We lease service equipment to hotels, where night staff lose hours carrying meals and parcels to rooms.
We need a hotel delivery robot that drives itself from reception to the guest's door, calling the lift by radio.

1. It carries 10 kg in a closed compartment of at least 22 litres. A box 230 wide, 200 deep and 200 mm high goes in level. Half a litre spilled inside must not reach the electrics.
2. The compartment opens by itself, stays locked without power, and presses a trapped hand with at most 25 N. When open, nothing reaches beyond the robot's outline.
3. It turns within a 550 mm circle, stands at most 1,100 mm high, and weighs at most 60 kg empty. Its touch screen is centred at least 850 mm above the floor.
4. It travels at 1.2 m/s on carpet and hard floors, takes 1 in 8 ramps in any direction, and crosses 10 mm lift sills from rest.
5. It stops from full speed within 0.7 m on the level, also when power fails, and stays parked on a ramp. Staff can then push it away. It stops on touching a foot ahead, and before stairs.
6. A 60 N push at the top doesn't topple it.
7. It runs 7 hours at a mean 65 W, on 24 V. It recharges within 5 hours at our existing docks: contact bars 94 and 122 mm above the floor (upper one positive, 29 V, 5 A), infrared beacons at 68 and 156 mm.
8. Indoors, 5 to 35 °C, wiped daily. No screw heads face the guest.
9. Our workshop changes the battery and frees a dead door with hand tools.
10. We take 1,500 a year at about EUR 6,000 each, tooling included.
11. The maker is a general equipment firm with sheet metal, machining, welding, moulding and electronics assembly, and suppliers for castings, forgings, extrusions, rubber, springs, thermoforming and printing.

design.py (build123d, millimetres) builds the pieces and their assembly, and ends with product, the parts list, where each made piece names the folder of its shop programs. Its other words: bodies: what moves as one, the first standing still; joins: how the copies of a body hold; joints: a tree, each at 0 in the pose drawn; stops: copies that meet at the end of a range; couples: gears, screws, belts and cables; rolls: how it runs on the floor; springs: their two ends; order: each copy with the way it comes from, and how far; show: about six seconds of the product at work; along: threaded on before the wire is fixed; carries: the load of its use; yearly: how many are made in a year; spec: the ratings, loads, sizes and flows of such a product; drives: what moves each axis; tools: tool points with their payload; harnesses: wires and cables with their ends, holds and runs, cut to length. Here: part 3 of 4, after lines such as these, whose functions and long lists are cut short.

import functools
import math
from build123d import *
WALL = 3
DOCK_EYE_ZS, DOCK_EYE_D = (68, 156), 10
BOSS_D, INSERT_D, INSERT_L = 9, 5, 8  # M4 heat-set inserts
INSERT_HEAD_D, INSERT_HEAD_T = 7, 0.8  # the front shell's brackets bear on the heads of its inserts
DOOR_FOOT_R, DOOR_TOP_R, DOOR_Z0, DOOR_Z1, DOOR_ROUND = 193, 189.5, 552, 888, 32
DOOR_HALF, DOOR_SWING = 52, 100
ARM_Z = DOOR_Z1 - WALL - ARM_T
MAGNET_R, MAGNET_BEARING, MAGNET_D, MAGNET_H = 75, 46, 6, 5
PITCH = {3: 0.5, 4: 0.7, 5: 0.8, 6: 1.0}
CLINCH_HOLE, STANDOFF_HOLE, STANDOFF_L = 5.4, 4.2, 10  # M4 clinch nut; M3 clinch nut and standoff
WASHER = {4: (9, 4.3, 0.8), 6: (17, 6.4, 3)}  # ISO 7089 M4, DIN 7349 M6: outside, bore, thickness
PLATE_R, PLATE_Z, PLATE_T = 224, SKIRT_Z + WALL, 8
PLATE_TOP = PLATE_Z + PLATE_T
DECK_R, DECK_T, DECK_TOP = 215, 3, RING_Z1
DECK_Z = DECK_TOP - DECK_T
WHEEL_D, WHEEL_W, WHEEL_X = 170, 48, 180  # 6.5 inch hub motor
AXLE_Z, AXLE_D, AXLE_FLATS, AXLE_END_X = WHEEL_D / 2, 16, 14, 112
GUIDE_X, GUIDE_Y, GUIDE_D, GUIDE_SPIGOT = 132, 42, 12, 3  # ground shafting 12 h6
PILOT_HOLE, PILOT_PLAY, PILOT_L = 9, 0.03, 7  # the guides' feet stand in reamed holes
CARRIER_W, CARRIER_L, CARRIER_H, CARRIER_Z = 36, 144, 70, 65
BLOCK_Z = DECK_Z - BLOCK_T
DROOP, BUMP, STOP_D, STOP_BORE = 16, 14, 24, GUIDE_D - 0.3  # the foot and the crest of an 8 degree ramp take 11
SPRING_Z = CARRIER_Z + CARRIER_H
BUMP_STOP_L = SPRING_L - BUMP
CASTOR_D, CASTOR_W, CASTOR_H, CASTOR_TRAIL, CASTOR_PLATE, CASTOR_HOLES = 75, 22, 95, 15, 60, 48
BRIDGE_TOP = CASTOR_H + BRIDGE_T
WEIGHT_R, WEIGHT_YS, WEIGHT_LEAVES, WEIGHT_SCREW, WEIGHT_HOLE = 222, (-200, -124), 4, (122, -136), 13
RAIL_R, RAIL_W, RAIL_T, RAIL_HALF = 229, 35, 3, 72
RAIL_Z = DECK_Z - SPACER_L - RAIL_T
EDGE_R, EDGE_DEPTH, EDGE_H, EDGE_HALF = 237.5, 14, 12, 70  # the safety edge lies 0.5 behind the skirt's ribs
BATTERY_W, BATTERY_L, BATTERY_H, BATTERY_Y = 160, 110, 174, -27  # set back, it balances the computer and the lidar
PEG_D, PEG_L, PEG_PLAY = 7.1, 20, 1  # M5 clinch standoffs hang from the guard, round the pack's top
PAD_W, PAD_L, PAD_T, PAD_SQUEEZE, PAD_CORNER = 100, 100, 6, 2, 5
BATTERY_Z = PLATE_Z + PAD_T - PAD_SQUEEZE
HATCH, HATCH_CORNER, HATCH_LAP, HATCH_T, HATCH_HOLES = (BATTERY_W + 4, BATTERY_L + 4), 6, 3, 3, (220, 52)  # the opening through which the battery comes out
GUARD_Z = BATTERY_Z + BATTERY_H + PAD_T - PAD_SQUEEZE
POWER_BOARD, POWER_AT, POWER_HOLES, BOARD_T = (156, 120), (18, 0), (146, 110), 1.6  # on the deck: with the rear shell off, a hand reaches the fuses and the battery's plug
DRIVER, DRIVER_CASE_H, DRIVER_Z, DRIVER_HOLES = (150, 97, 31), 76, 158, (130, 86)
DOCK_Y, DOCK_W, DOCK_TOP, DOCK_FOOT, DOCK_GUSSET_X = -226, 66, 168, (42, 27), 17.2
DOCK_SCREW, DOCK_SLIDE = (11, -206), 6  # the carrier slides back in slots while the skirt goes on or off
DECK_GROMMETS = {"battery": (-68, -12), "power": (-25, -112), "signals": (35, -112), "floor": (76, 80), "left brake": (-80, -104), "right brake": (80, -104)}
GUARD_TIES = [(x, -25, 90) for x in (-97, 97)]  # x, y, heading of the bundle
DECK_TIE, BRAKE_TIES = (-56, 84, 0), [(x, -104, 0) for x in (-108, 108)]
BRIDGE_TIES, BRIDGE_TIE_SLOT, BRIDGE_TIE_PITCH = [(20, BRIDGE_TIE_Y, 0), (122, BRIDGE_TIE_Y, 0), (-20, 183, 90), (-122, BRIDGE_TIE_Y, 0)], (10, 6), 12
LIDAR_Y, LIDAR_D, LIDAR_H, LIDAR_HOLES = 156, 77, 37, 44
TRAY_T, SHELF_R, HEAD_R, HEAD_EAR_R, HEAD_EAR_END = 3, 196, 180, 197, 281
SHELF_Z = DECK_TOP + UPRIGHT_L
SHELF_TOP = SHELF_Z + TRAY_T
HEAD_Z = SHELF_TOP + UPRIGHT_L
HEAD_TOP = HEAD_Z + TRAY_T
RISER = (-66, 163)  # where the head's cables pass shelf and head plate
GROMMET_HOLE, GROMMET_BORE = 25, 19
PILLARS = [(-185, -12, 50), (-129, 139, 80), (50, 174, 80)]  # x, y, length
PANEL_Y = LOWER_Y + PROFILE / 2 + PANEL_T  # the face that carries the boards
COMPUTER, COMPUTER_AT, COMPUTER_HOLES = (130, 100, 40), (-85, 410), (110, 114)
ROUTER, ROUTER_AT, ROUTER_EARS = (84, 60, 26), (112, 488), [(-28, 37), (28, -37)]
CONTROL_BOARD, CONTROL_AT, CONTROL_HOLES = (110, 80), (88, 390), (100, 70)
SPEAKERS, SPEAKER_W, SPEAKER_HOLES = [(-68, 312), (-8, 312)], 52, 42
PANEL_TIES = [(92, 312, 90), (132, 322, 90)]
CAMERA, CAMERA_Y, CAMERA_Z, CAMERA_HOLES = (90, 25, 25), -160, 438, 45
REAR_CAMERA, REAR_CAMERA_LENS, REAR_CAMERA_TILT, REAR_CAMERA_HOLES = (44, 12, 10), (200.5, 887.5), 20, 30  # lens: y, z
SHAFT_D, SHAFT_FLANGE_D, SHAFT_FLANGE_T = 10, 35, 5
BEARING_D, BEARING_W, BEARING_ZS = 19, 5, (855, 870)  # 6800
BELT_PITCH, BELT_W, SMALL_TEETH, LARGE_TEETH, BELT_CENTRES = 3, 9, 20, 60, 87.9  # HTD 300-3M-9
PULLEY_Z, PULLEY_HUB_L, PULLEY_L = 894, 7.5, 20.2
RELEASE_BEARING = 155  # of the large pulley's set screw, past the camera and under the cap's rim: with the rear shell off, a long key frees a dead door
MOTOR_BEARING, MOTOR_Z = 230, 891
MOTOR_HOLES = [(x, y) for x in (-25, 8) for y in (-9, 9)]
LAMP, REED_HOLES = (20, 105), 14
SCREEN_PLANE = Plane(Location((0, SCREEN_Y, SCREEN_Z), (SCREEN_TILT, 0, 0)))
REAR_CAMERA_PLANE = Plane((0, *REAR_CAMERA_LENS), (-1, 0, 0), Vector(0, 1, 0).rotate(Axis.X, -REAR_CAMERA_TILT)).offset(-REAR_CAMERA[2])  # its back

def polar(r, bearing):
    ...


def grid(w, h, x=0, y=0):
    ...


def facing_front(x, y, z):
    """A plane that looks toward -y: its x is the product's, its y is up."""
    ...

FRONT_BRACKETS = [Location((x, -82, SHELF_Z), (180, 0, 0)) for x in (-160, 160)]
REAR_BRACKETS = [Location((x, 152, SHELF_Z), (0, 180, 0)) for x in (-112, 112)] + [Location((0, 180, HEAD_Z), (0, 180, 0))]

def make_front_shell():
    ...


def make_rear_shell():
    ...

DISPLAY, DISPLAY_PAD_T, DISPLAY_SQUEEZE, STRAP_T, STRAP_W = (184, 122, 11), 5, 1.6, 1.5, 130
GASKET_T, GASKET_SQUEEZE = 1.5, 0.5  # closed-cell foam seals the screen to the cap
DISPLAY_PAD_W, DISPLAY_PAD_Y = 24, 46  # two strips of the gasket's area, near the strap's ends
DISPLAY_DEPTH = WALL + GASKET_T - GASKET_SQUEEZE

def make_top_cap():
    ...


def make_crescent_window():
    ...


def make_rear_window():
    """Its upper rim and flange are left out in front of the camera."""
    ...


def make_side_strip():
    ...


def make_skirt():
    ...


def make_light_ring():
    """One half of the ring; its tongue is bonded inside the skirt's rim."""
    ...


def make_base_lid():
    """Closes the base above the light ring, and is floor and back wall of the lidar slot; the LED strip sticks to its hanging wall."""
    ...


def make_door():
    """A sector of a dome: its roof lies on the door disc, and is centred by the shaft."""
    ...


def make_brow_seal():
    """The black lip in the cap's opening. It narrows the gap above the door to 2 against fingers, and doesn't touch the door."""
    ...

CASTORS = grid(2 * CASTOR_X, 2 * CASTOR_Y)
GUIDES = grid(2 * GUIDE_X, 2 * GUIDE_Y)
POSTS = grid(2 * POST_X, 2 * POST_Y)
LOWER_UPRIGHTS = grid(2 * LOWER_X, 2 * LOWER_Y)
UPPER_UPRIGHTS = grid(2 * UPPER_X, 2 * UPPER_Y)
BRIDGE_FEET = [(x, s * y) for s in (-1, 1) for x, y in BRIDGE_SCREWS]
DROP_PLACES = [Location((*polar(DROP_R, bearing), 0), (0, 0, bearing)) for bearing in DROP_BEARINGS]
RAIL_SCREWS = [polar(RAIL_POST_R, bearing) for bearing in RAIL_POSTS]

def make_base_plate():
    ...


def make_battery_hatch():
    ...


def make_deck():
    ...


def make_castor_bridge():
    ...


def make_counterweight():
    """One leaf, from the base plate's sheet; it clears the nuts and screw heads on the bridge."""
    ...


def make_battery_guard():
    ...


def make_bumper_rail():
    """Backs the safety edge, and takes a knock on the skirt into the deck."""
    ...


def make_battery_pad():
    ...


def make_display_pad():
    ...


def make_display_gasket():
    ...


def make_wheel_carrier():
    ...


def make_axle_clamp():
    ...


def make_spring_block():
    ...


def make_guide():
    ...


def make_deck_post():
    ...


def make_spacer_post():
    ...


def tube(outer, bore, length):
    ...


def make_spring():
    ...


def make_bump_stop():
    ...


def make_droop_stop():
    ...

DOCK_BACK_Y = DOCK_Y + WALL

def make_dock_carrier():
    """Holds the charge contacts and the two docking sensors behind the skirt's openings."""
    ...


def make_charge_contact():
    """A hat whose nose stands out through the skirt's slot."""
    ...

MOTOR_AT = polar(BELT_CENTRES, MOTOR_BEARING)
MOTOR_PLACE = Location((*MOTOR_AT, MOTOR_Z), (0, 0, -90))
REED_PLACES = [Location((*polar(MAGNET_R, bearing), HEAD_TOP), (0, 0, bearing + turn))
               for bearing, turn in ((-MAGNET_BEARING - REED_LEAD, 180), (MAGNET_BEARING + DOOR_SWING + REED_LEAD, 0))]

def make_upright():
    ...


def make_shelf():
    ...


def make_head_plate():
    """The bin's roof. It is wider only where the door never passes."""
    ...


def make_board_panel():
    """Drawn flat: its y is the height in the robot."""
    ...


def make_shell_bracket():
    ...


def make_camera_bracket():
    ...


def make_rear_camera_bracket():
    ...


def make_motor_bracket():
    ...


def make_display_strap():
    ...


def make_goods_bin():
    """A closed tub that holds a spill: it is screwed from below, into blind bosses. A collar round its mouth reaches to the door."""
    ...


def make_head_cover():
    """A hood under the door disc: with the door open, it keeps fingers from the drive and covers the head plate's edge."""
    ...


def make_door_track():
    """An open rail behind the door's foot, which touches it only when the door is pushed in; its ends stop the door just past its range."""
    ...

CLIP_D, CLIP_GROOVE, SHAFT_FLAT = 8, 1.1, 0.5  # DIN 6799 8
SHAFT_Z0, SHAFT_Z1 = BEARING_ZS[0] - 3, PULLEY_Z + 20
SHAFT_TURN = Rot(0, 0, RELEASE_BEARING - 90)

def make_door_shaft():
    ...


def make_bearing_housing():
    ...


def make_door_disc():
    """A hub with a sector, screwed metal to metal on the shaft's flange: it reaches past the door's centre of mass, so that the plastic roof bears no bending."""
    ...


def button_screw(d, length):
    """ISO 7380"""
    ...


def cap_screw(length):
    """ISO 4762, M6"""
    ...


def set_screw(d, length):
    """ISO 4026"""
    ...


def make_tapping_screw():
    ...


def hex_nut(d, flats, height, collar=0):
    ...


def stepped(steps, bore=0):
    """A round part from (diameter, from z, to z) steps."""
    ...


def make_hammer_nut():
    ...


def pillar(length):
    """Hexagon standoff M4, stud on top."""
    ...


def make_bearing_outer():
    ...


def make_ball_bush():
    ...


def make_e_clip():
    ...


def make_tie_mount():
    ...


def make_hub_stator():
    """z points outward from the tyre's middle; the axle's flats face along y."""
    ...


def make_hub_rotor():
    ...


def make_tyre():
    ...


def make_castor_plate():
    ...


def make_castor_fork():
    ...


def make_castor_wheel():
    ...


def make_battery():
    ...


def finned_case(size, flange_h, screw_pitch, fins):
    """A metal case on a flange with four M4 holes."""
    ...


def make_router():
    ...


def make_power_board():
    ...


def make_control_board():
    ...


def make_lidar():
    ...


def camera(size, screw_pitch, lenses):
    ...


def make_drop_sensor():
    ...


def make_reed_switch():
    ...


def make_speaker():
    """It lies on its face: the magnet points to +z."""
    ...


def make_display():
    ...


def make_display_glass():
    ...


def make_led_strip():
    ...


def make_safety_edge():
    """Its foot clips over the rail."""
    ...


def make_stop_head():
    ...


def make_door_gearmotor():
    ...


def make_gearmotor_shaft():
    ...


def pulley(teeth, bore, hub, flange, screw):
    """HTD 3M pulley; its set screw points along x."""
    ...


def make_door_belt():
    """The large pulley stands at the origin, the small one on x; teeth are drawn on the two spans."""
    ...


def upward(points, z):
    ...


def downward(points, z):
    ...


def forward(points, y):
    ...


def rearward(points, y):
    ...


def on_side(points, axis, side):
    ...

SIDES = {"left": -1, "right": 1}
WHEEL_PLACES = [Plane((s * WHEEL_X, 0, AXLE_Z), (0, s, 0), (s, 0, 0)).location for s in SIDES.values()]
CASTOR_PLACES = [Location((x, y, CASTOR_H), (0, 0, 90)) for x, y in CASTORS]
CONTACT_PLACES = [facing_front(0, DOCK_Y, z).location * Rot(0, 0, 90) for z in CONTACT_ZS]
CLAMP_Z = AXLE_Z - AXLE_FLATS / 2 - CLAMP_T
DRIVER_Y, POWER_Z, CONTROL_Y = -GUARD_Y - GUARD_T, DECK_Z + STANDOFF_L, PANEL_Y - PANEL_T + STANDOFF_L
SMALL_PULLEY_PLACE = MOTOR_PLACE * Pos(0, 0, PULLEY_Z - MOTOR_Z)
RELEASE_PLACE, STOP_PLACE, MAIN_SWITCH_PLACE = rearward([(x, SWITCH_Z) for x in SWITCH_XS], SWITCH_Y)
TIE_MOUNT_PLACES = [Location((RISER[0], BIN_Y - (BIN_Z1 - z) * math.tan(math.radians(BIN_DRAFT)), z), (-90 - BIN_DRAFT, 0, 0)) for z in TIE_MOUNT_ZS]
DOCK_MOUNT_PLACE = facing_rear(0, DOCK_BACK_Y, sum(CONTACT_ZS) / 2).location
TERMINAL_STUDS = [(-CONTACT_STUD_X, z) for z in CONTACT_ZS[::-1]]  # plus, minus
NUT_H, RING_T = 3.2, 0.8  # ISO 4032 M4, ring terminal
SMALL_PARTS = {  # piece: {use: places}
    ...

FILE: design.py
    "Bush": {f"{side} {end}": way(on_side(GUIDES, 0, s), z) for side, s in SIDES.items() for end, way, z in (("top", downward, SPRING_Z), ("bottom", upward, CARRIER_Z))},
    "Grommet": {"deck": upward(DECK_GROMMETS.values(), DECK_TOP), "shelf": upward([RISER], SHELF_TOP), "head": upward([RISER], HEAD_TOP)},
}


def scattered(piece, shape):
    return [place * shape for places in SMALL_PARTS[piece].values() for place in places]


def copies(piece, use):
    uses = [name for name, places in SMALL_PARTS[piece].items() for _ in places]
    return [f"{piece}-{k}" for k, name in enumerate(uses, 1) if name == use]


def named(piece, *numbers):
    return [f"{piece}-{k}" for k in numbers]


def each(places, shape):
    return [place * shape for place in places]


if __name__ == "__main__":
    both_ways = [Location(), Rot(0, 0, 180)]
    assembly = Compound(children=[
        Pos(0, 0, PLATE_Z) * make_base_plate(),  # Base plate-1
        Location() * make_front_shell(),  # Front shell-1
        Location() * make_rear_shell(),  # Rear shell-1
        Location() * make_top_cap(),  # Top cap-1
        Location() * make_brow_seal(),  # Brow seal-1
        Location() * make_skirt(),  # Skirt-1
        Location() * make_door(),  # Door-1
        Location() * make_crescent_window(),  # Crescent window-1
        Location() * make_rear_window(),  # Rear window-1
        *each(both_ways, make_side_strip()),  # Side strip
        *each(both_ways, make_light_ring()),  # Light ring
        Pos(0, 0, DECK_TOP) * make_base_lid(),  # Base lid-1
        Location() * make_led_strip(),  # LED strip-1
        *each(upward(GUIDES, PLATE_TOP - PILOT_L), make_guide()),  # Guide
        *each(upward(GUIDES, PLATE_TOP), make_droop_stop()),  # Droop stop
        *each(upward(GUIDES, BLOCK_Z - BUMP_STOP_L), make_bump_stop()),  # Bump stop
        *each(upward(GUIDES, SPRING_Z), make_spring()),  # Spring
        *each(upward([(-GUIDE_X, 0), (GUIDE_X, 0)], CARRIER_Z), make_wheel_carrier()),  # Wheel carrier
        *each(upward([(-GUIDE_X, 0), (GUIDE_X, 0)], CLAMP_Z), make_axle_clamp()),  # Axle clamp
        *each(upward([(-GUIDE_X, 0), (GUIDE_X, 0)], BLOCK_Z), make_spring_block()),  # Spring block
        *each(WHEEL_PLACES, make_hub_stator()),  # Hub stator
        *each(WHEEL_PLACES, make_hub_rotor()),  # Hub rotor
        *each(WHEEL_PLACES, make_tyre()),  # Tyre
        *each(upward(BRIDGE_FEET, PLATE_TOP) + upward(RAIL_SCREWS, RAIL_Z + RAIL_T), make_spacer_post()),  # Spacer post
        *each([Pos(0, 0, CASTOR_H) * way for way in both_ways[::-1]], make_castor_bridge()),  # Castor bridge
        *each([Pos(0, 0, BRIDGE_TOP + k * PLATE_T) for k in range(WEIGHT_LEAVES)], make_counterweight()),  # Counterweight
        *each(CASTOR_PLACES, make_castor_plate()),  # Castor plate
        *each(CASTOR_PLACES, make_castor_fork()),  # Castor fork
        *each(CASTOR_PLACES, make_castor_wheel()),  # Castor wheel
        Pos(0, 0, RAIL_Z) * make_bumper_rail(),  # Bumper rail-1
        Pos(0, 0, RAIL_Z) * make_safety_edge(),  # Safety edge-1
        Pos(0, BATTERY_Y, BATTERY_Z) * make_battery(),  # Battery-1
        *each([Pos(0, BATTERY_Y, z) for z in (GUARD_Z - PAD_T, PLATE_Z)], make_battery_pad()),  # Battery pad
        Pos(0, BATTERY_Y, PLATE_Z - HATCH_T) * make_battery_hatch(),  # Battery hatch-1
        Location() * make_battery_guard(),  # Battery guard-1
        Location((*POWER_AT, POWER_Z), (0, 0, 180)) * make_power_board(),  # Power board-1
        facing_front(0, DRIVER_Y, DRIVER_Z).location * finned_case((DRIVER[0], DRIVER_CASE_H, DRIVER[2]), DRIVER[1], DRIVER_HOLES, 16),  # Wheel driver-1
        Location() * make_dock_carrier(),  # Dock carrier-1
        *each(CONTACT_PLACES, make_charge_contact()),  # Charge contact
        *each(forward([(0, z) for z in DOCK_EYE_ZS], DOCK_Y), stepped([(12, 0, 6), (8, -18, 0)])),  # Dock sensor
        *each(rearward([(0, z) for z in DOCK_EYE_ZS], DOCK_BACK_Y), hex_nut(8, 13, 4)),  # Sensor nut
        *each([Pos(0, 0, PLATE_TOP) * place for place in DROP_PLACES], make_drop_sensor()),  # Drop sensor
        *each(upward(POSTS, PLATE_TOP), make_deck_post()),  # Deck post
        Pos(0, 0, DECK_Z) * make_deck(),  # Deck-1
        Pos(0, LIDAR_Y, DECK_TOP) * make_lidar(),  # Lidar-1
        *each(upward(LOWER_UPRIGHTS, DECK_TOP) + upward(UPPER_UPRIGHTS, SHELF_TOP), make_upright()),  # Upright
        *each(FRONT_BRACKETS + REAR_BRACKETS, make_shell_bracket()),  # Shell bracket
        Pos(0, 0, SHELF_Z) * make_shelf(),  # Shelf-1
        Pos(0, 0, SHELF_TOP) * make_door_track(),  # Door track-1
        Location() * make_goods_bin(),  # Goods bin-1
        *each([*TIE_MOUNT_PLACES, DOCK_MOUNT_PLACE], make_tie_mount()),  # Tie mount
        Pos(0, 0, HEAD_Z) * make_head_plate(),  # Head plate-1
        Location() * make_head_cover(),  # Head cover-1
        Pos(*LAMP, HEAD_Z) * stepped([(40, -6, 0), (8, 0, TRAY_T)]),  # Bin lamp-1
        Location() * make_camera_bracket(),  # Camera bracket-1
        facing_front(0, CAMERA_Y, CAMERA_Z).location * camera(CAMERA, CAMERA_HOLES, 4),  # Depth camera-1
        Location() * make_rear_camera_bracket(),  # Rear camera bracket-1
        REAR_CAMERA_PLANE.location * camera(REAR_CAMERA, REAR_CAMERA_HOLES, 2),  # Rear camera-1
        facing_front(0, PANEL_Y, 0).location * make_board_panel(),  # Board panel-1
        *each(rearward([COMPUTER_AT], PANEL_Y), finned_case(COMPUTER, COMPUTER[1] + 26, COMPUTER_HOLES, 14)),  # Computer
        *each(rearward([ROUTER_AT], PANEL_Y), make_router()),  # Router
        *each(rearward([CONTROL_AT], CONTROL_Y), make_control_board()),  # Control board
        *each([place * Rot(0, 0, 90) for place in rearward(SPEAKERS, PANEL_Y)], make_speaker()),  # Speaker
        Pos(0, 0, BEARING_ZS[0]) * make_bearing_housing(),  # Bearing housing-1
        *each([Pos(0, 0, z) for z in BEARING_ZS], make_bearing_outer()),  # Bearing outer ring
        *each([Pos(0, 0, z) for z in BEARING_ZS], tube(12.9, SHAFT_D, BEARING_W)),  # Bearing inner ring
        SHAFT_TURN * Pos(0, 0, SHAFT_Z0) * make_door_shaft(),  # Door shaft-1
        Pos(0, 0, BEARING_ZS[0] - 1.05) * make_e_clip(),  # E-clip-1
        Pos(0, 0, ARM_Z) * make_door_disc(),  # Door disc-1
        *each(upward([polar(MAGNET_R, s * MAGNET_BEARING) for s in (-1, 1)], DOOR_Z1 - WALL - MAGNET_H), stepped([(MAGNET_D, 0, MAGNET_H)])),  # Magnet
        *each(REED_PLACES, make_reed_switch()),  # Reed switch
        SHAFT_TURN * Pos(0, 0, PULLEY_Z) * pulley(LARGE_TEETH, SHAFT_D, 33, 61, 5),  # Large pulley-1
        SHAFT_TURN * Location((SHAFT_D / 2 - SHAFT_FLAT + 10, 0, PULLEY_Z + PULLEY_HUB_L / 2), (0, 90, 0)) * set_screw(5, 10),  # Set screw M5-1
        SMALL_PULLEY_PLACE * pulley(SMALL_TEETH, 6, 14, 23, 3),  # Small pulley-1
        SMALL_PULLEY_PLACE * Location((2.5 + 4, 0, PULLEY_HUB_L / 2), (0, 90, 0)) * set_screw(3, 4),  # Set screw M3-1
        Location((0, 0, PULLEY_Z + (PULLEY_HUB_L + PULLEY_L) / 2), (0, 0, MOTOR_BEARING - 90)) * make_door_belt(),  # Door belt-1
        MOTOR_PLACE * make_motor_bracket(),  # Motor bracket-1
        MOTOR_PLACE * make_door_gearmotor(),  # Door gearmotor-1
        MOTOR_PLACE * make_gearmotor_shaft(),  # Gearmotor shaft-1
        *each(upward([p[:2] for p in PILLARS[:1]], HEAD_TOP), pillar(PILLARS[0][2])),  # Short pillar
        *each(upward([p[:2] for p in PILLARS[1:]], HEAD_TOP), pillar(PILLARS[1][2])),  # Long pillar
        SCREEN_PLANE.offset(-WALL - GASKET_T).location * make_display_gasket(),  # Display gasket-1
        SCREEN_PLANE.offset(-DISPLAY_DEPTH).location * make_display(),  # Display-1
        SCREEN_PLANE.offset(-DISPLAY_DEPTH).location * make_display_glass(),  # Display face-1
        *each([SCREEN_PLANE.location * Pos(0, s * DISPLAY_PAD_Y, DISPLAY_SQUEEZE - DISPLAY_DEPTH - DISPLAY[2] - DISPLAY_PAD_T) for s in (-1, 1)], make_display_pad()),  # Display pad
        Location() * make_display_strap(),  # Display strap-1
        STOP_PLACE * stepped([(20, 0, 5), (16, -10, 0), (14, -28, -10)]),  # Stop button-1
        STOP_PLACE * make_stop_head(),  # Stop button head-1
        MAIN_SWITCH_PLACE * stepped([(18, 0, 1.5), (12, 1.5, 2), (16, -10, 0), (14, -26, -10)]),  # Main switch-1
        RELEASE_PLACE * stepped([(18, 0, 1.5), (12, 1.5, 4), (16, -10, 0), (14, -26, -10)]),  # Brake release button-1
        *each([place * Pos(0, 0, -WALL - 3) for place in (STOP_PLACE, MAIN_SWITCH_PLACE, RELEASE_PLACE)], hex_nut(16, 19, 3)),  # Switch nut
        *scattered("Screw M6x40", button_screw(6, 40)),  # Screw M6x40
        *scattered("Screw M6x20", button_screw(6, 20)),  # Screw M6x20
        *scattered("Screw M6x16", button_screw(6, 16)),  # Screw M6x16
        *scattered("Washer M6", tube(*WASHER[6])),  # Washer M6
        *scattered("Washer M4", tube(*WASHER[4])),  # Washer M4
        *scattered("Lock nut M6", hex_nut(6, 10, 5.2, 1.8)),  # Lock nut M6
        *scattered("Clamp screw", cap_screw(40)),  # Clamp screw
        *scattered("Screw M5x10", button_screw(5, 10)),  # Screw M5x10
        *scattered("Screw M5x16", button_screw(5, 16)),  # Screw M5x16
        *scattered("Screw M4x6", button_screw(4, 6)),  # Screw M4x6
        *scattered("Screw M4x8", button_screw(4, 8)),  # Screw M4x8
        *scattered("Screw M4x10", button_screw(4, 10)),  # Screw M4x10
        *scattered("Screw M4x16", button_screw(4, 16)),  # Screw M4x16
        *scattered("Screw M3x6", button_screw(3, 6)),  # Screw M3x6
        *scattered("Screw M3x8", button_screw(3, 8)),  # Screw M3x8
        *scattered("Tapping screw", make_tapping_screw()),  # Tapping screw
        *scattered("Clinch nut", stepped([(7.9, 0, 2), (CLINCH_HOLE, -0.9, 0)], 4)),  # Clinch nut
        *scattered("Clinch nut M3", stepped([(6.3, 0, 1.5), (STANDOFF_HOLE, -0.9, 0)], 3)),  # Clinch nut M3
        *scattered("Clinch standoff", tube(STANDOFF_HOLE, 3, STANDOFF_L)),  # Clinch standoff
        *scattered("Battery peg", tube(PEG_D, 5, PEG_L)),  # Battery peg
        *scattered("Clinch stud", stepped([(4, 0, 15)])),  # Clinch stud
        *scattered("Nut M4", hex_nut(4, 7, NUT_H)),  # Nut M4
        *scattered("Insert", stepped([(INSERT_D, -INSERT_L, 0)], 4)),  # Insert
        *scattered("Headed insert", stepped([(INSERT_D, -INSERT_L, 0), (INSERT_HEAD_D, 0, INSERT_HEAD_T)], 4)),  # Headed insert
        *scattered("Hammer nut", make_hammer_nut()),  # Hammer nut
        *scattered("Bush", make_ball_bush()),  # Bush
        *scattered("Grommet", stepped([(GROMMET_HOLE + 3, 0, 2), (GROMMET_HOLE, -TRAY_T, 0), (GROMMET_HOLE + 3, -TRAY_T - 2, -TRAY_T)], GROMMET_BORE)),  # Grommet
    ])


# ---------------------------------------------------------------- product

WHITE, BLACK = "#f4f2f0 plastic", "#101014 plastic"


def made(folder, material, finish):
    return {"folder": folder, "material": material, "finish": finish}


def unit(name, material, finish, grams, threads=()):
    return {"bought": name, "material": material, "finish": finish, "grams": grams, **({"threads": threads} if threads else {})}


def thread(male, d, start, end, pitch=None):
    return {"male": male, "d": d, "pitch": pitch or PITCH[d], "from": start, "to": end}


def tapped(points, depth):
    return [thread(False, 3, (x, y, 0), (x, y, depth)) for x, y in points]


def pillar_unit(length, grams):
    return unit(f"hexagon standoff M4 x {length}, male-female", "brass", "nickel", grams, [thread(False, 4, (0, 0, 0), (0, 0, 10)), thread(True, 4, (0, 0, length), (0, 0, length + 7))])


HUB_MOTOR = "hub servo motor 6.5 inch, 24 V 200 W, 5.5 N m rated, 12 N m peak, with spring-applied brake 7 N m 11 W, tyre, sealed bearings, Hall sensors and 1024-line encoder"
CASTOR = "low-offset swivel castor, top plate 60 x 60, 75 x 22 soft polyurethane, 50 kg"
GEARMOTOR = "DC motor with self-locking worm gear, JGY-370, 24 V, 30 rpm, 0.5 N m"
TOUCH_SCREEN = "touch display 7 inch, USB-C, 5 V 3 W"
STOP_BUTTON = "mushroom stop switch for a 16 mm hole, 30 mm head, latching, twist release, two NC contacts 3 A"

PANEL_THREAD = [thread(True, 16, (0, 0, 0), (0, 0, -10), 1)]

PIECES = {
    "Front shell": made("front_shell", "ABS", WHITE),
    "Rear shell": made("rear_shell", "ABS", WHITE),
    "Top cap": made("top_cap", "ABS", WHITE),
    "Brow seal": made("brow_seal", "rubber EPDM", "black rubber"),
    "Skirt": made("skirt", "PC-ABS", WHITE),
    "Base lid": made("base_lid", "ABS", WHITE),
    "Light ring": made("light_ring", "PC", "#62d8ff plastic"),
    "Door": made("door", "PC", BLACK),
    "Crescent window": made("crescent_window", "PC", BLACK),  # infrared-passing tint
    "Rear window": made("rear_window", "PC", BLACK),
    "Side strip": made("side_strip", "ABS", BLACK),
    "Goods bin": made("goods_bin", "ABS", "light grey plastic"),
    "Head cover": made("head_cover", "ABS", "light grey plastic"),
    "Door track": made("door_track", "acetal (POM)", BLACK),
    "Dock carrier": made("dock_carrier", "ABS V0", BLACK),
    "Charge contact": made("charge_contact", "copper", "nickel"),
    "Base plate": made("base_plate", "mild steel S235", "black paint"),
    "Deck": made("deck", "mild steel S235", "white paint"),
    "Castor bridge": made("castor_bridge", "structural steel S355", "zinc steel"),
    "Counterweight": made("counterweight", "mild steel S235", "zinc steel"),
    "Battery guard": made("battery_guard", "steel DC01", "zinc steel"),
    "Battery hatch": made("battery_hatch", "mild steel S235", "black paint"),
    "Battery pad": made("battery_pad", "foam", "black foam"),
    "Wheel carrier": made("wheel_carrier", "aluminium 6061-T6", "aluminium"),
    "Axle clamp": made("axle_clamp", "aluminium 6061-T6", "aluminium"),
    "Bumper rail": made("bumper_rail", "aluminium 5052-H32", "aluminium"),
    "Spring block": made("spring_block", "aluminium 6061-T6", "aluminium"),
    "Guide": made("guide", "hardened shaft steel", "steel"),
    "Deck post": made("deck_post", "free-cutting steel 11SMnPb30", "zinc steel"),
    "Spacer post": made("spacer_post", "free-cutting steel 11SMnPb30", "zinc steel"),
    "Spring": made("spring", "spring steel", "blackened steel"),
    "Bump stop": made("bump_stop", "rubber NR", "black rubber"),
    "Droop stop": made("droop_stop", "rubber NR", "black rubber"),
    "Upright": made("upright", "aluminium 6063-T6", "aluminium"),
    "Shelf": made("shelf", "aluminium 5052-H32", "aluminium"),
    "Head plate": made("head_plate", "aluminium 5052-H32", "aluminium"),
    "Board panel": made("board_panel", "aluminium 5052-H32", "aluminium"),
    "Shell bracket": made("shell_bracket", "mild steel S235", "zinc steel"),
    "Camera bracket": made("camera_bracket", "steel DC01", "zinc steel"),
    "Rear camera bracket": made("rear_camera_bracket", "steel DC01", "zinc steel"),
    "Motor bracket": made("motor_bracket", "steel DC01", "zinc steel"),
    "Display strap": made("display_strap", "steel DC01", "zinc steel"),
    "Display gasket": made("display_gasket", "foam", "black foam"),
    "Display pad": made("display_pad", "foam", "black foam"),
    "Door shaft": made("door_shaft", "stainless steel 303", "stainless steel"),
    "Bearing housing": made("bearing_housing", "aluminium 6061-T6", "aluminium"),
    "Door disc": made("door_disc", "mild steel S235", "zinc steel"),
    "Power board": made("power_board", "FR4", "green"),
    "Control board": made("control_board", "FR4", "green"),
    "Hub stator": unit(HUB_MOTOR, "steel", "steel", 1900),
    "Hub rotor": unit(HUB_MOTOR, "aluminium", "aluminium", 1600),
    "Tyre": unit(HUB_MOTOR, "rubber", "black rubber", 450),
    "Castor plate": unit(CASTOR, "zinc steel", "zinc steel", 86),
    "Castor fork": unit(CASTOR, "zinc steel", "zinc steel", 108),
    "Castor wheel": unit(CASTOR, "rubber", "grey", 105),
    "Bush": unit("linear ball bush 12 x 21 x 30, standard, 410 N", "bearing steel", "ground steel", 32),
    "Battery": unit("LiFePO4 battery pack 25.6 V 20 Ah, 512 Wh, with protection board, thermistor, charge gauge on CAN and XT60 lead", "ABS", "#27508f plastic", 5000),
    "Wheel driver": unit("two-channel hub servo driver 24 V, 15 A a channel, CAN, with stop input", "aluminium", "dark grey paint", 420),
    "Computer": unit("fanless computer 12 V 15 W, with audio amplifier", "aluminium", "dark grey paint", 750),
    "Router": unit("4G, Wi-Fi and lift radio router 12 V 4 W, with two aerials", "steel", "black paint", 220),
    "Lidar": unit("time-of-flight lidar 30 m, USB, 5 V 2 W", "PC", BLACK, 190, tapped(grid(LIDAR_HOLES, LIDAR_HOLES), 6)),
    "Depth camera": unit("depth camera 90 x 25 x 25, USB-C, 5 V 2 W", "aluminium", "dark grey paint", 72, tapped([(s * CAMERA_HOLES / 2, 0) for s in (-1, 1)], 6)),
    "Rear camera": unit("time-of-flight depth camera module, 70 x 60 degrees, 4 m, USB, 5 V 1.5 W", "aluminium", "dark grey paint", 15, tapped([(s * REAR_CAMERA_HOLES / 2, 0) for s in (-1, 1)], 6)),
    "Drop sensor": unit("infrared distance sensor 5 V, 2 to 15 cm", "ABS", BLACK, 4),
    "Safety edge": unit("clip-on safety contact edge 14 x 12, 560 long, switches at 15 N and 1 mm, two wires, with 8k2 end resistor", "rubber", "black rubber", 65),
    "Dock sensor": unit("infrared docking receiver 5 V, M8 barrel", "brass", BLACK, 9, [thread(True, 8, (0, 0, 0), (0, 0, -18), 1.25)]),
    "Sensor nut": {"bought": "ISO4035 M8"},
    "LED strip": unit("LED strip 24 V 7 W, blue, 10 wide, self-adhesive", "silicone", "#62d8ff plastic", 35),
    "Bin lamp": unit("LED puck lamp 24 V 1 W, self-adhesive", "PC", WHITE, 10),
    "Speaker": unit("voice speaker 2 inch, 4 ohm 5 W", "steel", "black paint", 110),
    "Display": unit(TOUCH_SCREEN, "ABS", BLACK, 240),
    "Display face": unit(TOUCH_SCREEN, "PC", "#86b4f4 plastic", 20),
    "Stop button": unit(STOP_BUTTON, "pa6", BLACK, 10, PANEL_THREAD),
    "Stop button head": unit(STOP_BUTTON, "pa6", "red plastic", 6),
    "Main switch": unit("latching power switch for a 16 mm hole, 24 V 3 A", "stainless steel", "stainless steel", 14, PANEL_THREAD),
    "Brake release button": unit("momentary push button for a 16 mm hole, raised, 24 V 3 A", "stainless steel", "stainless steel", 14, PANEL_THREAD),
    "Switch nut": unit("panel nut M16 x 1", "brass", "nickel", 3, [thread(False, 16, (0, 0, 0), (0, 0, 3), 1)]),
    "Door gearmotor": unit(GEARMOTOR, "zinc alloy", "zinc alloy", 147, tapped(MOTOR_HOLES, -5)),
    "Gearmotor shaft": unit(GEARMOTOR, "steel", "steel", 8.6),
    "Large pulley": unit("timing pulley HTD 3M, 60 teeth, 9 mm belt, bore 10", "aluminium 6061", "aluminium", 98.6, [thread(False, 5, (5, 0, PULLEY_HUB_L / 2), (16.5, 0, PULLEY_HUB_L / 2))]),
    "Small pulley": unit("timing pulley HTD 3M, 20 teeth, 9 mm belt, bore 6", "aluminium 6061", "aluminium", 11, [thread(False, 3, (3, 0, PULLEY_HUB_L / 2), (7, 0, PULLEY_HUB_L / 2))]),
    "Door belt": {**unit("timing belt round-tooth 3 mm, 9 wide, endless, 300 long, 100 teeth", "rubber", "black rubber", 5.9), "flexible": True},
    "Reed switch": unit("reed switch, flange mount, normally open, closes at 1.5 to 2 mT", "PA6", BLACK, 3),
    "Short pillar": pillar_unit(PILLARS[0][2], 17),
    "Long pillar": pillar_unit(PILLARS[1][2], 28),
    "Tie mount": unit("cable tie mount 19 x 19, self-adhesive", "PA6", WHITE, 0.8),
    "Grommet": unit("rubber grommet 25 x 19 x 3", "rubber", "black rubber", 3),
    "Hammer nut": unit("hammer nut for profile 20, slot 6, M4, steel", "mild steel", "zinc steel", 1.2, [thread(False, 4, (0, 0, 1.3), (0, 0, -3.1))]),
    "Bearing outer ring": {"bought": "BEARING 6800"},
    "Bearing inner ring": {"bought": "BEARING 6800"},
    "E-clip": {"bought": "DIN6799 8"},
    "Magnet": {"bought": "MAGNET 6x5"},
    # Screws that clamp metal to metal come with a locking patch, which their standard names don't say
    "Set screw M5": {"bought": "ISO4026 M5x10"},
    "Set screw M3": {"bought": "ISO4026 M3x4"},
    **{name: {"bought": name.replace("Screw", "ISO7380")} for name in SMALL_PARTS if name.startswith("Screw")},
    "Clamp screw": {"bought": "ISO4762 M6x40"},
    "Lock nut M6": {"bought": "ISO7040 M6"},
    "Washer M6": unit("heavy washer DIN 7349 M6, 17 x 3", "mild steel", "zinc steel", 4.6),
    "Washer M4": {"bought": "ISO7089 M4"},
    "Nut M4": {"bought": "ISO4032 M4"},
    "Tapping screw": {"bought": "TAPPING 2.9x9.5"},
    "Clinch nut": {"bought": "CLINCH M4"},
    "Clinch nut M3": {"bought": "CLINCH M3"},
    "Clinch standoff": {"bought": "STANDOFF M3x10"},
    "Battery peg": {"bought": "STANDOFF M5x20"},
    "Clinch stud": {"bought": "STUD M4x15"},
    "Insert": {"bought": "INSERT M4x8"},
    "Headed insert": unit("knurled heat-set insert M4 x 8, with head 7 x 0.8", "brass", "brass", 0.7, [thread(False, 4, (0, 0, INSERT_HEAD_T), (0, 0, -INSERT_L))]),
}

BODIES = {"frame": ["Base plate-1"],
          "door": ["Door-1", "Door shaft-1", "Door disc-1", "E-clip-1", "Large pulley-1", "Set screw M5-1", *named("Magnet", 1, 2), *named("Bearing inner ring", 1, 2),
                   *copies("Screw M4x8", "door disc"), *copies("Washer M4", "door"), *copies("Screw M4x8", "door")],
          "door motor": ["Gearmotor shaft-1", "Small pulley-1", "Set screw M3-1"]}
JOINTS = [{"name": "door", "type": "hinge", "on": "frame", "moves": "door", "at": [0, 0, HEAD_TOP], "axis": [0, 0, 1], "range": [0, DOOR_SWING]},
          {"name": "door motor", "type": "hinge", "on": "frame", "moves": "door motor", "at": [*MOTOR_AT, MOTOR_Z], "axis": [0, 0, 1]}]
DRIVES = [{"joint": "door", "by": ["Door gearmotor-1", "Gearmotor shaft-1"], "rated": 1.4, "peak": 2.8, "speed": 48}]  # after the 3 : 1 belt
STOPS, SPRINGS = [], []
for k, (side, s) in enumerate(SIDES.items(), 1):
    carrier, slide, guides = f"{side} carrier", f"{side} suspension", {GUIDES.index(at) + 1: at for at in on_side(GUIDES, 0, s)}
    BODIES[carrier] = [f"Wheel carrier-{k}", f"Axle clamp-{k}", f"Hub stator-{k}", *copies("Clamp screw", side), *copies("Bush", f"{side} top"), *copies("Bush", f"{side} bottom")]
    BODIES[f"{side} wheel"] = [f"Hub rotor-{k}", f"Tyre-{k}"]
    JOINTS.append({"name": slide, "type": "slide", "on": "frame", "moves": carrier, "at": [s * GUIDE_X, -GUIDE_Y, AXLE_Z], "axis": [0, 0, 1], "range": [-DROOP, BUMP]})
    JOINTS.append({"name": f"{side} wheel", "type": "hinge", "on": carrier, "moves": f"{side} wheel", "at": [s * WHEEL_X, 0, AXLE_Z], "axis": [1, 0, 0]})
    STOPS += [{"joint": slide, "at": at, "between": [f"Wheel carrier-{k}", f"{stop} stop-{min(guides)}"]} for at, stop in ((-DROOP, "Droop"), (BUMP, "Bump"))]
    SPRINGS += [{"copy": f"Spring-{n}", "from": [carrier, [*at, SPRING_Z]], "to": ["frame", [*at, BLOCK_Z]]} for n, at in guides.items()]
    # 1.2 m/s; the driver's ramps are set to 1.5 m/s2. The brakes hold without power: laden on an 8 degree ramp they park with a margin of 2, and stop in 0.55 m.
    DRIVES.append({"joint": f"{side} wheel", "by": [f"Hub stator-{k}", f"Hub rotor-{k}"], "rated": 5.5, "peak": 12, "speed": 810, "brake": True})
for k, (x, y) in enumerate(CASTORS, 1):
    BODIES[f"castor fork {k}"], BODIES[f"castor wheel {k}"] = [f"Castor fork-{k}"], [f"Castor wheel-{k}"]
    JOINTS += [{"name": f"castor swivel {k}", "type": "hinge", "on": "frame", "moves": f"castor fork {k}", "at": [x, y, CASTOR_H], "axis": [0, 0, 1]},
               {"name": f"castor roll {k}", "type": "hinge", "on": f"castor fork {k}", "moves": f"castor wheel {k}", "at": [x, y - CASTOR_TRAIL, CASTOR_D / 2], "axis": [1, 0, 0]}]


def joined(parts, base, how):
    return [[part, base, how] for part in parts]


JOINS = [
    *joined(["Crescent window-1", *named("Side strip", 1, 2)], "Front shell-1", "glue"),
    *joined(named("Light ring", 1, 2), "Skirt-1", "glue"),
    *joined(named("Magnet", 1, 2), "Door-1", "glue"),
    ["Rear window-1", "Rear shell-1", "glue"], ["Brow seal-1", "Top cap-1", "glue"], ["E-clip-1", "Door shaft-1", "snap"], ["Safety edge-1", "Bumper rail-1", "clamp"],
    # These stick by their own adhesive backs
    *joined(named("Tie mount", 1, 2, 3), "Goods bin-1", "glue"), ["LED strip-1", "Base lid-1", "glue"], ["Bin lamp-1", "Head plate-1", "glue"],
    ["Battery pad-1", "Battery guard-1", "glue"], ["Battery pad-2", "Battery hatch-1", "glue"], *joined(named("Display pad", 1, 2), "Display strap-1", "glue"),
    ["Display gasket-1", "Top cap-1", "glue"], ["Tie mount-4", "Dock carrier-1", "glue"],
    # Inserts are knurled and set hot, and clinch parts lock by the sheet's flow into their groove; both are drawn plain
    *joined(copies("Headed insert", "front shell"), "Front shell-1", "press"),
    *joined(copies("Insert", "cap"), "Top cap-1", "press"),
    *joined(copies("Clinch nut", "guard") + copies("Battery peg", "guard"), "Battery guard-1", "press"),
    *joined(copies("Clinch nut", "panel") + copies("Clinch nut M3", "panel") + copies("Clinch standoff", "panel"), "Board panel-1", "press"),
    *joined(copies("Clinch nut", "deck") + copies("Clinch standoff", "deck"), "Deck-1", "press"),
    *joined(copies("Clinch nut", "under shelf") + copies("Clinch nut", "on shelf"), "Shelf-1", "press"),
    *joined(copies("Clinch nut", "under head") + copies("Clinch nut", "on head"), "Head plate-1", "press"),
    *[[nut, f"Shell bracket-{k}", "press"] for k, nut in enumerate(copies("Clinch nut", "shelf brackets") + copies("Clinch nut", "head bracket"), len(FRONT_BRACKETS) + 1)],
    *joined(copies("Clinch stud", "lower"), "Charge contact-1", "press"),
    *joined(copies("Clinch stud", "upper"), "Charge contact-2", "press"),
    *joined(named("Bearing outer ring", 1, 2), "Bearing housing-1", "press"),
    *joined(named("Bearing inner ring", 1, 2), "Door shaft-1", "press"),
    *[[f"{stop} stop-{k}", f"Guide-{k}", "press"] for stop in ("Bump", "Droop") for k in range(1, 5)],
    *[join for k, side in enumerate(SIDES, 1) for join in joined(copies("Bush", f"{side} top") + copies("Bush", f"{side} bottom"), f"Wheel carrier-{k}", "glue")],  # retaining compound
    *[[f"Hub stator-{k}", f"Wheel carrier-{k}", "clamp"] for k in (1, 2)],
]

ABOVE, BELOW, FRONT, REAR = [0, 0, 1], [0, 0, -1], [0, -1, 0], [0, 1, 0]


def put(parts, way=None, travel=40):
    return {"put": [parts] if isinstance(parts, str) else parts, **({"from": way, "travel": travel} if way else {})}


def fit(piece, use, travel=25, way=1):
    """Small parts go in along their own axis."""
    return put(copies(piece, use), [round(way * v, 4) for v in SMALL_PARTS[piece][use][0].z_axis.direction], travel)


def group(name, way, travel, *steps):
    return [{"group": name, "steps": list(steps)}, put(f"@{name}", way, travel)]


def drive_unit(k, side):
    return group(f"{side} drive", ABOVE, 240, put(f"Wheel carrier-{k}"), fit("Bush", f"{side} top", 35, -1), fit("Bush", f"{side} bottom", 35, -1),
                 put([f"Hub stator-{k}", f"Hub rotor-{k}", f"Tyre-{k}"], BELOW, 130), put(f"Axle clamp-{k}", BELOW), fit("Clamp screw", side, 80))


def castor_pair(k, end):
    parts = [f"Castor {part}-{n}" for part in ("plate", "fork", "wheel") for n in (k, k + 2)]
    return group(f"{end} castors", ABOVE, 100, put(f"Castor bridge-{k}"), put(parts, BELOW), fit("Screw M6x16", f"{end} castors"), fit("Lock nut M6", f"{end} castors"))


SCREEN_BACK = [round(-v, 4) for v in SCREEN_PLANE.z_dir]
DOCK_PARTS = ["Dock carrier-1", "Tie mount-4", *named("Charge contact", 1, 2), *named("Dock sensor", 1, 2), *named("Sensor nut", 1, 2), *named("Clinch stud", 1, 2, 3, 4),
              *copies("Nut M4", "contacts"), *copies("Nut M4", "terminals"), *copies("Screw M6x20", "dock"), *copies("Lock nut M6", "dock")]
ORDER = [
    put("Base plate-1"),
    put(named("Spacer post", *range(1, 9)), ABOVE), fit("Screw M6x20", "bridge feet"), put(named("Drop sensor", 1, 2, 3), ABOVE), fit("Screw M3x6", "drop sensors"),
    *castor_pair(1, "front"), *castor_pair(2, "rear"), fit("Screw M6x20", "bridges"),
    put(named("Guide", 1, 2, 3, 4), ABOVE), put(named("Droop stop", 1, 2, 3, 4), ABOVE, 200),
    *drive_unit(1, "left"), *drive_unit(2, "right"), fit("Washer M6", "guide foot"), fit("Screw M6x16", "guide foot"),  # tightened once the carriers have lined the guides up
    put(named("Bump stop", 1, 2, 3, 4), ABOVE, 120), put(named("Spring", 1, 2, 3, 4), ABOVE, 130), put(named("Spring block", 1, 2), ABOVE), fit("Screw M6x20", "guide head", 30),
    *group("guard", ABOVE, 170, put("Battery guard-1"), fit("Clinch nut", "guard"), fit("Battery peg", "guard", way=-1), put("Battery pad-1", BELOW, 150)), fit("Screw M4x6", "guard"),
    put("Battery-1", BELOW, 200), *group("hatch", BELOW, 40, put("Battery hatch-1"), put("Battery pad-2", ABOVE)), fit("Screw M5x10", "hatch"),
    put("Wheel driver-1", FRONT), fit("Screw M4x8", "driver"), *[put(leaf, ABOVE, 130) for leaf in named("Counterweight", *range(1, WEIGHT_LEAVES + 1))], fit("Screw M6x40", "counterweight"),
    *group("dock", FRONT, 50, put("Dock carrier-1"),
           *group("lower contact", FRONT, 30, put("Charge contact-1"), fit("Clinch stud", "lower", way=-1)),
           *group("upper contact", FRONT, 30, put("Charge contact-2"), fit("Clinch stud", "upper", way=-1)),
           fit("Nut M4", "contacts"), fit("Nut M4", "terminals"), put(named("Dock sensor", 1, 2), FRONT), put(named("Sensor nut", 1, 2), REAR), put("Tie mount-4", REAR)),
    fit("Screw M6x20", "dock"), fit("Lock nut M6", "dock"),
    put(named("Deck post", 1, 2, 3, 4), ABOVE), fit("Screw M6x20", "post foot"),
    *group("deck", ABOVE, 40, put("Deck-1"), fit("Clinch nut", "deck"), fit("Grommet", "deck"), put(named("Upright", 1, 2, 3, 4), ABOVE), fit("Screw M5x16", "deck"), put("Lidar-1", ABOVE), fit("Screw M3x8", "lidar"),
           fit("Clinch standoff", "deck", way=-1), put("Power board-1", ABOVE), fit("Screw M3x6", "power board"),
           put(named("Spacer post", 9, 10, 11, 12), BELOW), fit("Screw M6x16", "rail posts"), put("Bumper rail-1", BELOW), fit("Screw M6x16", "rail"), put("Safety edge-1", REAR)), fit("Screw M6x16", "deck"),
    *group("lid", ABOVE, 350, put("Base lid-1"), put("LED strip-1", BELOW)), fit("Screw M4x16", "lid"),
    put(copies("Hammer nut", "panel"), ABOVE, 280),
    *group("electronics", REAR, 200, put("Board panel-1"), fit("Clinch nut", "panel"), fit("Clinch nut M3", "panel"), fit("Clinch standoff", "panel", way=-1),
           put(named("Speaker", 1, 2), REAR), fit("Screw M3x8", "speakers"), put("Control board-1", REAR), fit("Screw M3x6", "control board"),
           put(["Computer-1", "Router-1"], REAR), fit("Screw M4x8", "units")), fit("Screw M4x6", "panel"),
    *group("shelf", ABOVE, 150, put("Shelf-1"), fit("Clinch nut", "under shelf"), fit("Clinch nut", "on shelf"), fit("Grommet", "shelf"),
           put("Door track-1", ABOVE), fit("Screw M4x8", "track"), put(named("Upright", 5, 6, 7, 8), ABOVE), fit("Screw M5x16", "uprights"),
           put([*named("Shell bracket", 1, 2, 3, 4), "Camera bracket-1"], BELOW), fit("Clinch nut", "shelf brackets"), fit("Screw M4x8", "shelf brackets"),
           put("Depth camera-1", FRONT), fit("Screw M3x6", "camera")), fit("Screw M5x16", "shelf"),
    put("Goods bin-1", ABOVE, 330), fit("Tapping screw", "bin"), put(named("Tie mount", 1, 2, 3), REAR),
    *group("head", ABOVE, 60, put("Head plate-1"), fit("Clinch nut", "under head"), fit("Clinch nut", "on head"), fit("Grommet", "head"), put("Bin lamp-1", BELOW),
           put("Shell bracket-5", BELOW), fit("Clinch nut", "head bracket"), fit("Screw M4x8", "head bracket"), put(named("Reed switch", 1, 2), ABOVE), fit("Screw M3x6", "reeds"),
           put("Head cover-1", ABOVE), fit("Tapping screw", "cover"), put("Bearing housing-1", ABOVE), fit("Screw M4x10", "housing"),
           # The shaft is pressed into the upper bearing while a sleeve, up through the empty lower seat, backs its inner ring.
           put(["Bearing outer ring-2", "Bearing inner ring-2"], ABOVE), put("Door shaft-1", ABOVE),
           # The lower bearing follows under a flat punch on both rings, with the housing's flange and the shaft's end each backed.
           put(["Bearing outer ring-1", "Bearing inner ring-1"], BELOW), put("E-clip-1", [-1, 0, 0], 20),
           *group("rear camera", ABOVE, 40, put("Rear camera bracket-1"), put("Rear camera-1", REAR), fit("Screw M3x6", "rear camera")), fit("Screw M4x8", "rear camera")), fit("Screw M5x16", "head"),
    put("Door disc-1", ABOVE), fit("Screw M4x8", "door disc"),
    *group("door", ABOVE, 380, put("Door-1"), put(named("Magnet", 1, 2), BELOW)), fit("Washer M4", "door"), fit("Screw M4x8", "door"),
    put("Large pulley-1", ABOVE), put("Set screw M5-1", [*[round(v, 4) for v in polar(1, RELEASE_BEARING)], 0], 30),
    *group("door motor", ABOVE, 60, put("Motor bracket-1"), put(["Door gearmotor-1", "Gearmotor shaft-1"], BELOW, 50), fit("Screw M3x6", "motor"), put("Small pulley-1", ABOVE), put("Set screw M3-1", FRONT, 20)),
    {"put": ["Door belt-1"], "in_place": "wound"}, fit("Screw M4x8", "motor"),  # the endless belt is looped on while the motor is loose
    *group("front shell", FRONT, 280, put("Front shell-1"), fit("Headed insert", "front shell"), put("Crescent window-1", REAR), put("Side strip-1", [-1, 0, 0]), put("Side strip-2", [1, 0, 0])),
    {"put": copies("Screw M4x16", "front foot"), "path": [[0, 0, 50], [0, 280, 0]]}, fit("Screw M4x10", "front shell"),
    *group("cap", ABOVE, 120, put("Top cap-1"), fit("Insert", "cap"), put("Brow seal-1", ABOVE, 80), put("Display gasket-1", SCREEN_BACK), put(["Display-1", "Display face-1"], SCREEN_BACK),
           *group("strap", BELOW, 40, put("Display strap-1"), put(named("Display pad", 1, 2), ABOVE)), fit("Tapping screw", "strap"), put(["Short pillar-1", *named("Long pillar", 1, 2)], BELOW)), fit("Screw M4x10", "cap"),
    *group("rear shell", REAR, 280, put("Rear shell-1"), put("Rear window-1", FRONT), put(["Stop button-1", "Stop button head-1", "Main switch-1", "Brake release button-1"], REAR),
           put(named("Switch nut", 1, 2, 3), FRONT)),
    fit("Washer M4", "rear shell", 45), fit("Screw M4x8", "rear shell", 45),
    {"group": "skirt", "steps": [put("Skirt-1"), put("Light ring-1", ABOVE), put("Light ring-2", ABOVE)]},
    {**put("@skirt", BELOW, 240), "aside": {part: [0, DOCK_SLIDE, 0] for part in DOCK_PARTS}}, fit("Screw M4x8", "skirt"),
]

# ---------------------------------------------------------------- wiring

PINS = {  # nets of the boards' connectors, from pin 1 on
    "trunk power": ["+24V", "+12V", "BRAKE_B", "STOP_B", "GND", "GND", "SW_A", "SW_B", "RELEASE_A", "RELEASE_B"],
    "trunk signal": ["CAN_H", "CAN_L", "GND", "+5V", "DOCK1", "DOCK2", "DRIVE", "MOTOR_STATE", "CHARGE_STATE", "PRECHARGE_ON", "BRAKES_OFF", "GND"],
    "brake": ["BRAKE+", "GND"],
    "can": ["CAN_H", "CAN_L", "GND"],
    "driver": ["CAN_H", "CAN_L", "GND", "BRAKE_B"],
    "dock": ["+5V", "GND", "DOCK1", "+5V", "GND", "DOCK2"],
    "drop": ["+5V", "GND", "DROP1", "+5V", "GND", "DROP2", "+5V", "GND", "DROP3", "BUMPER", "GND"],
    "ring": ["+24V", "RING_LOW"],
    "serial": ["TX", "RX", "GND"],
    "head": ["DOOR_A", "DOOR_B", "SHUT", "GND", "OPEN", "GND", "+24V", "LAMP_LOW"],
    "switches": ["SW_A", "SW_B", "STOP_A", "STOP_B", "BRAKE_A", "BRAKE_B", "RELEASE_A", "RELEASE_B"],
}
COLOURS = {"GND": "black", "+24V": "red", "+12V": "yellow", "ROUTER": "yellow", "+5V": "orange", "CAN_H": "white", "CAN_L": "blue", "STOP_A": "violet", "STOP_B": "violet",
           "BRAKE_A": "brown", "BRAKE_B": "brown", "RELEASE_A": "green", "RELEASE_B": "green"}
LEFTWARD, RIGHTWARD = [-1, 0, 0], [1, 0, 0]
BATTERY_TOP, DRIVER_TOP, DRIVER_PORT_Y = BATTERY_Z + BATTERY_H, DRIVER_Z + DRIVER_CASE_H / 2, DRIVER_Y - 16
PACK_HOLE, POWER_HOLE, SIGNAL_HOLE, FLOOR_HOLE = [DECK_GROMMETS[name] for name in ("battery", "power", "signals", "floor")]
PORT_Y, ROUTER_PORT = PANEL_Y + 23, (ROUTER_AT[0] - ROUTER[0] / 2, PANEL_Y + ROUTER[2] / 2)
COMPUTER_SIDE, COMPUTER_FOOT, COMPUTER_TOP = COMPUTER_AT[0] + COMPUTER[0] / 2, COMPUTER_AT[1] - COMPUTER[1] / 2, COMPUTER_AT[1] + COMPUTER[1] / 2


def power(ref):
    return {"board": "Power board-1", "ref": ref}


def control(ref):
    return {"board": "Control board-1", "ref": ref}


def port(copy, by, at, out, row=RIGHTWARD, **more):
    """A socket or lead of a bought unit; the sockets' mouths are left off the units"""
    return {"on": copy, "by": by, "at": list(at), "out": list(out), "row": row, **more}


def tie(copy, slots, z):
    x, y, heading = slots
    return {"tie": copy, "at": [x, y, z], "along": REAR if heading else RIGHTWARD}


def panel_tie(slots, lift):
    return {"tie": "Board panel-1", "at": [slots[0], PANEL_Y + lift, slots[1]], "along": ABOVE}


def mount_tie(k, place, lift):
    return {"tie": f"Tie mount-{k}", "at": list((place * Pos(0, 0, lift)).position), "along": ABOVE}


def fork(at, along):
    return {"at": at, "along": along}


def wires(nets, start, end, size, amps=0.05, first=1):
    """From the pins of one end, beginning at first, to the other's from pin 1 on."""
    return [[net, f"{start}.{first + k}", f"{end}.{k + 1}", f"{size} {COLOURS.get(net, 'red' if amps > 4 else 'grey')}", amps] for k, net in enumerate(nets)]


def usb(start, end, d=3.5):
    return {"kind": "USB cable", "d": d, "from": start, "to": end, "amps": 0.6}


def motor_harness(k, side, s):
    signals = ["+5V", "GND", "HALL_U", "HALL_V", "HALL_W", "ENC_A", "ENC_B"]
    hole = DECK_GROMMETS[f"{side} brake"]
    return {"name": f"{side.capitalize()} wheel", "after": "Wheel driver-1",
            "ends": {"hub": port(f"Hub stator-{k}", "lead", (s * AXLE_END_X, 0, AXLE_Z), (-s, 0, 0), REAR, pitch=1),
                     **{name: port("Wheel driver-1", plug, (s * DRIVER[0] / 2, DRIVER_PORT_Y, DRIVER_Z + rise), (s, 0, 0), ABOVE)
                        for name, plug, rise in (("phases", "MR30", 20), ("encoder", "JST PH 7", -4))},
                     "brake": {**power(f"J{8 + k}"), "after": "@deck", "keyed": "either fits, as the two are in parallel"}},
            "holds": {"tie": tie("Battery guard-1", GUARD_TIES[k - 1], GUARD_Z - 3.7), "fork": fork([s * 106, -74, 196], [s * 0.2, -0.75, -0.6]),
                      "deck": tie("Deck-1", BRAKE_TIES[k - 1], DECK_Z - 1.5)},
            "runs": [{"via": ["hub", 220, [s * 93, 18, 88], [s * 95, 48, 128], [s * 97, 32, 190], "tie", 56, "fork"], "cover": "braid"},
                     ["fork", 60, [s * 106, -98, 181], "phases"], ["fork", 80, [s * 104, -102, 162], "encoder"],
                     ["fork", 85, [s * 122, -96, 194], [s * 126, -104, 218], "deck", 145, [s * 88, hole[1], DECK_Z - 6], [*hole, DECK_TOP + 12], [s * 72, -76, 278], "brake"]],
            "wires": [*[[net, f"hub.{n}", f"phases.{n}", f"AWG18 silicone {colour}", 7] for n, (net, colour) in enumerate((("U", "yellow"), ("V", "green"), ("W", "blue")), 1)],
                      *wires(signals, "hub", "encoder", "AWG28 silicone", first=4), *wires(PINS["brake"], "hub", "brake", "AWG26 silicone", 0.5, 11)]}


def reed_lead(k):
    place = REED_PLACES[k - 1]
    return port(f"Reed switch-{k}", "lead", (place * Pos(11.5, 0, 3)).position, place.x_axis.direction, list(place.y_axis.direction), pitch=1.5)


# Rails: battery 25.6 V, fused 20 A, on AWG12; wheel drive 17 A through the 30 A relay K2, which the controller closes once it has precharged the driver;
#   logic through relay K1, fused 4 A; from it 24 V 2 A for control board and brakes, 12 V 3 A for computer and router, 5 V for the base's
#   sensors; brake release 1.5 A from ahead of K1; 3.3 V on the control board; USB from the computer; charging 29 V 5 A.
# Wheel motors, with Hall sensors and encoders: wheel driver; their brakes: power board; both by the two wheel harnesses. The driver takes its orders by CAN (Base signals, Trunk).
# Door motor, reed switches, bin lamp: control board, by the Riser. Drop sensors, safety edge and light ring: control board, by their own harnesses.
# Docking sensors, the voltages of dock and wheel drive, the battery's gauge: control board, by power board and Trunk. Lidar, cameras, display, speakers, router: computer.
# The stop button's first contact drops K2 and the door bridge's supply; its second opens the driver's stop input and the brakes' supply, so that
#   their springs apply them. The main switch drops K1, and with it both (Riser, Trunk).
# While the brake release button is held, the battery feeds the brakes past all of these, and the robot can be pushed. K1 drops at 23 V, which leaves a flat robot the charge for it.
HARNESSES = [
    *[motor_harness(k, side, s) for k, (side, s) in enumerate(SIDES.items(), 1)],
    {"name": "Battery lead", "after": "@cap",  # plugged last; unplugged, both leads drop through their grommet and leave with the pack
     "ends": {"board": {**power("J1"), "keyed": "the battery's socket has pins, the wheel driver's has sleeves"},
              "pack": port("Battery-1", "lead", (PACK_HOLE[0] + 3, PACK_HOLE[1], BATTERY_TOP), ABOVE, REAR, pitch=5)},
     "runs": [["pack", 140, [-65, -12, 262], [-56, 2, 296], "board"]],
     "wires": wires(["GND", "BAT"], "pack", "board", "AWG12 silicone", 19)},
    {"name": "Battery gauge", "after": "@cap",
     "ends": {"board": power("J8"), "pack": port("Battery-1", "lead", (PACK_HOLE[0] - 5, PACK_HOLE[1], BATTERY_TOP), ABOVE, REAR, pitch=1.3)},
     "runs": [{"via": ["pack", 125, [-73, -9, 250], [-66, 20, 274], "board"], "cover": "twisted"}], "wires": wires(PINS["can"], "pack", "board", "AWG26")},
    {"name": "Base power", "after": "@deck",
     "ends": {"feed": power("J3"), "charge": power("J2"), "driver": port("Wheel driver-1", "XT60", (POWER_HOLE[0], DRIVER_PORT_Y, DRIVER_TOP), ABOVE),
              **{name: port(stud, "ring M4", (x, DOCK_BACK_Y + NUT_H, z), out, REAR)
                 for name, stud, (x, z), out in zip(("plus", "minus"), named("Clinch stud", 3, 1), TERMINAL_STUDS, (ABOVE, (-0.6, 0, 0.8)))}},
     "holds": {"fork": fork([-32, -176, 192], [0, -0.7, -0.7])},
     "runs": [["feed", 160, [-22, -76, 298], [-25, -108, 255], "driver"],
              {"via": ["charge", 220, [4, -75, 288], [-22, -117, 245], [-26, -124, 218], "fork"], "cover": "twisted"}, ["fork", 80, "plus"], ["fork", 110, [-46, -206, 140], "minus"]],
     "wires": [*wires(["GND", "VMOTOR"], "feed", "driver", "AWG12 silicone", 17), ["CHARGE", "charge.1", "plus.1", "AWG18 red", 5], ["GND", "charge.2", "minus.1", "AWG18 black", 5]]},
    {"name": "Base signals", "after": "@deck",
     "ends": {"can": power("J6"), "dock": power("J7"), "driver": port("Wheel driver-1", "JST PH 4", (SIGNAL_HOLE[0], DRIVER_PORT_Y, DRIVER_TOP), ABOVE),
              **{f"eye{k}": port(f"Dock sensor-{k}", "lead", (0, DOCK_Y + 18, z), REAR, pitch=1.3) for k, z in enumerate(DOCK_EYE_ZS, 1)}},
     "holds": {"fork": fork([24, -150, 195], [-0.3, -0.3, -0.9]), "tie": mount_tie(4, DOCK_MOUNT_PLACE, 6.7)},
     "runs": [{"via": ["can", 140, [36, -78, 276], [35, -108, 240], "driver"], "cover": "twisted"},
              {"via": ["dock", 175, [52, -84, 280], [37, -116, 238], [34, -122, 218], "fork"], "cover": "braid"},
              ["fork", 85, [6, -178, 160], "eye2"], ["fork", 130, [10, -176, 148], [0, -210, 140], "tie", 55, [0, -208, 88], [0, -196, 76], "eye1"]],
     "wires": [*wires(PINS["driver"], "can", "driver", "AWG24"), *wires(PINS["dock"][:3], "dock", "eye1", "AWG26"), *wires(PINS["dock"][3:], "dock", "eye2", "AWG26", first=4)]},
    {"name": "Drop sensors", "after": "@electronics",
     "ends": {"board": control("J8"), "edge": port("Safety edge-1", "JST PH 2", (*polar(EDGE_R - EDGE_DEPTH / 2 - 2, 147), RAIL_Z + (RAIL_T - EDGE_H) / 2), BELOW),
              **{f"drop{k}": port(f"Drop sensor-{k}", "JST PH 3", (place * Pos(0, 0, PLATE_TOP + 9)).position, ABOVE, list(place.x_axis.direction), keyed="labelled left, middle and right")
                 for k, place in enumerate(DROP_PLACES, 1)}},
     "holds": {"panel": panel_tie(PANEL_TIES[0], 2.6), "fork": fork([76, 100, 160], [0, 0.4, -0.9]),
               **{name: tie("Castor bridge-2", slots, BRIDGE_TOP + 1.7) for name, slots in zip(("across", "right", "middle", "left"), BRIDGE_TIES)}},
     "runs": [["board", 75, [106, 102, 346], "panel"], {"via": ["panel", 165, [FLOOR_HOLE[0] - 3, FLOOR_HOLE[1], DECK_TOP], "fork"], "cover": "braid"},
              ["fork", 120, [86, 152, 114], "right", 104, [140, 160, 108], [156, 150, 104], [158, 136, 80], "drop1"], ["right", 90, [142, 170, 116], "edge"],
              ["fork", 120, [56, 152, 114], "across", 58, [-12, 164, 104], "middle", 70, [-14, 204, 94], "drop2"],
              ["across", 144, "left", 104, [-140, 160, 108], [-156, 150, 104], [-158, 136, 80], "drop3"]],
     "wires": [wire for k, end in enumerate(("drop1", "drop2", "drop3", "edge")) for wire in wires(PINS["drop"][3 * k:3 * k + 3], "board", end, "AWG26", first=3 * k + 1)]},
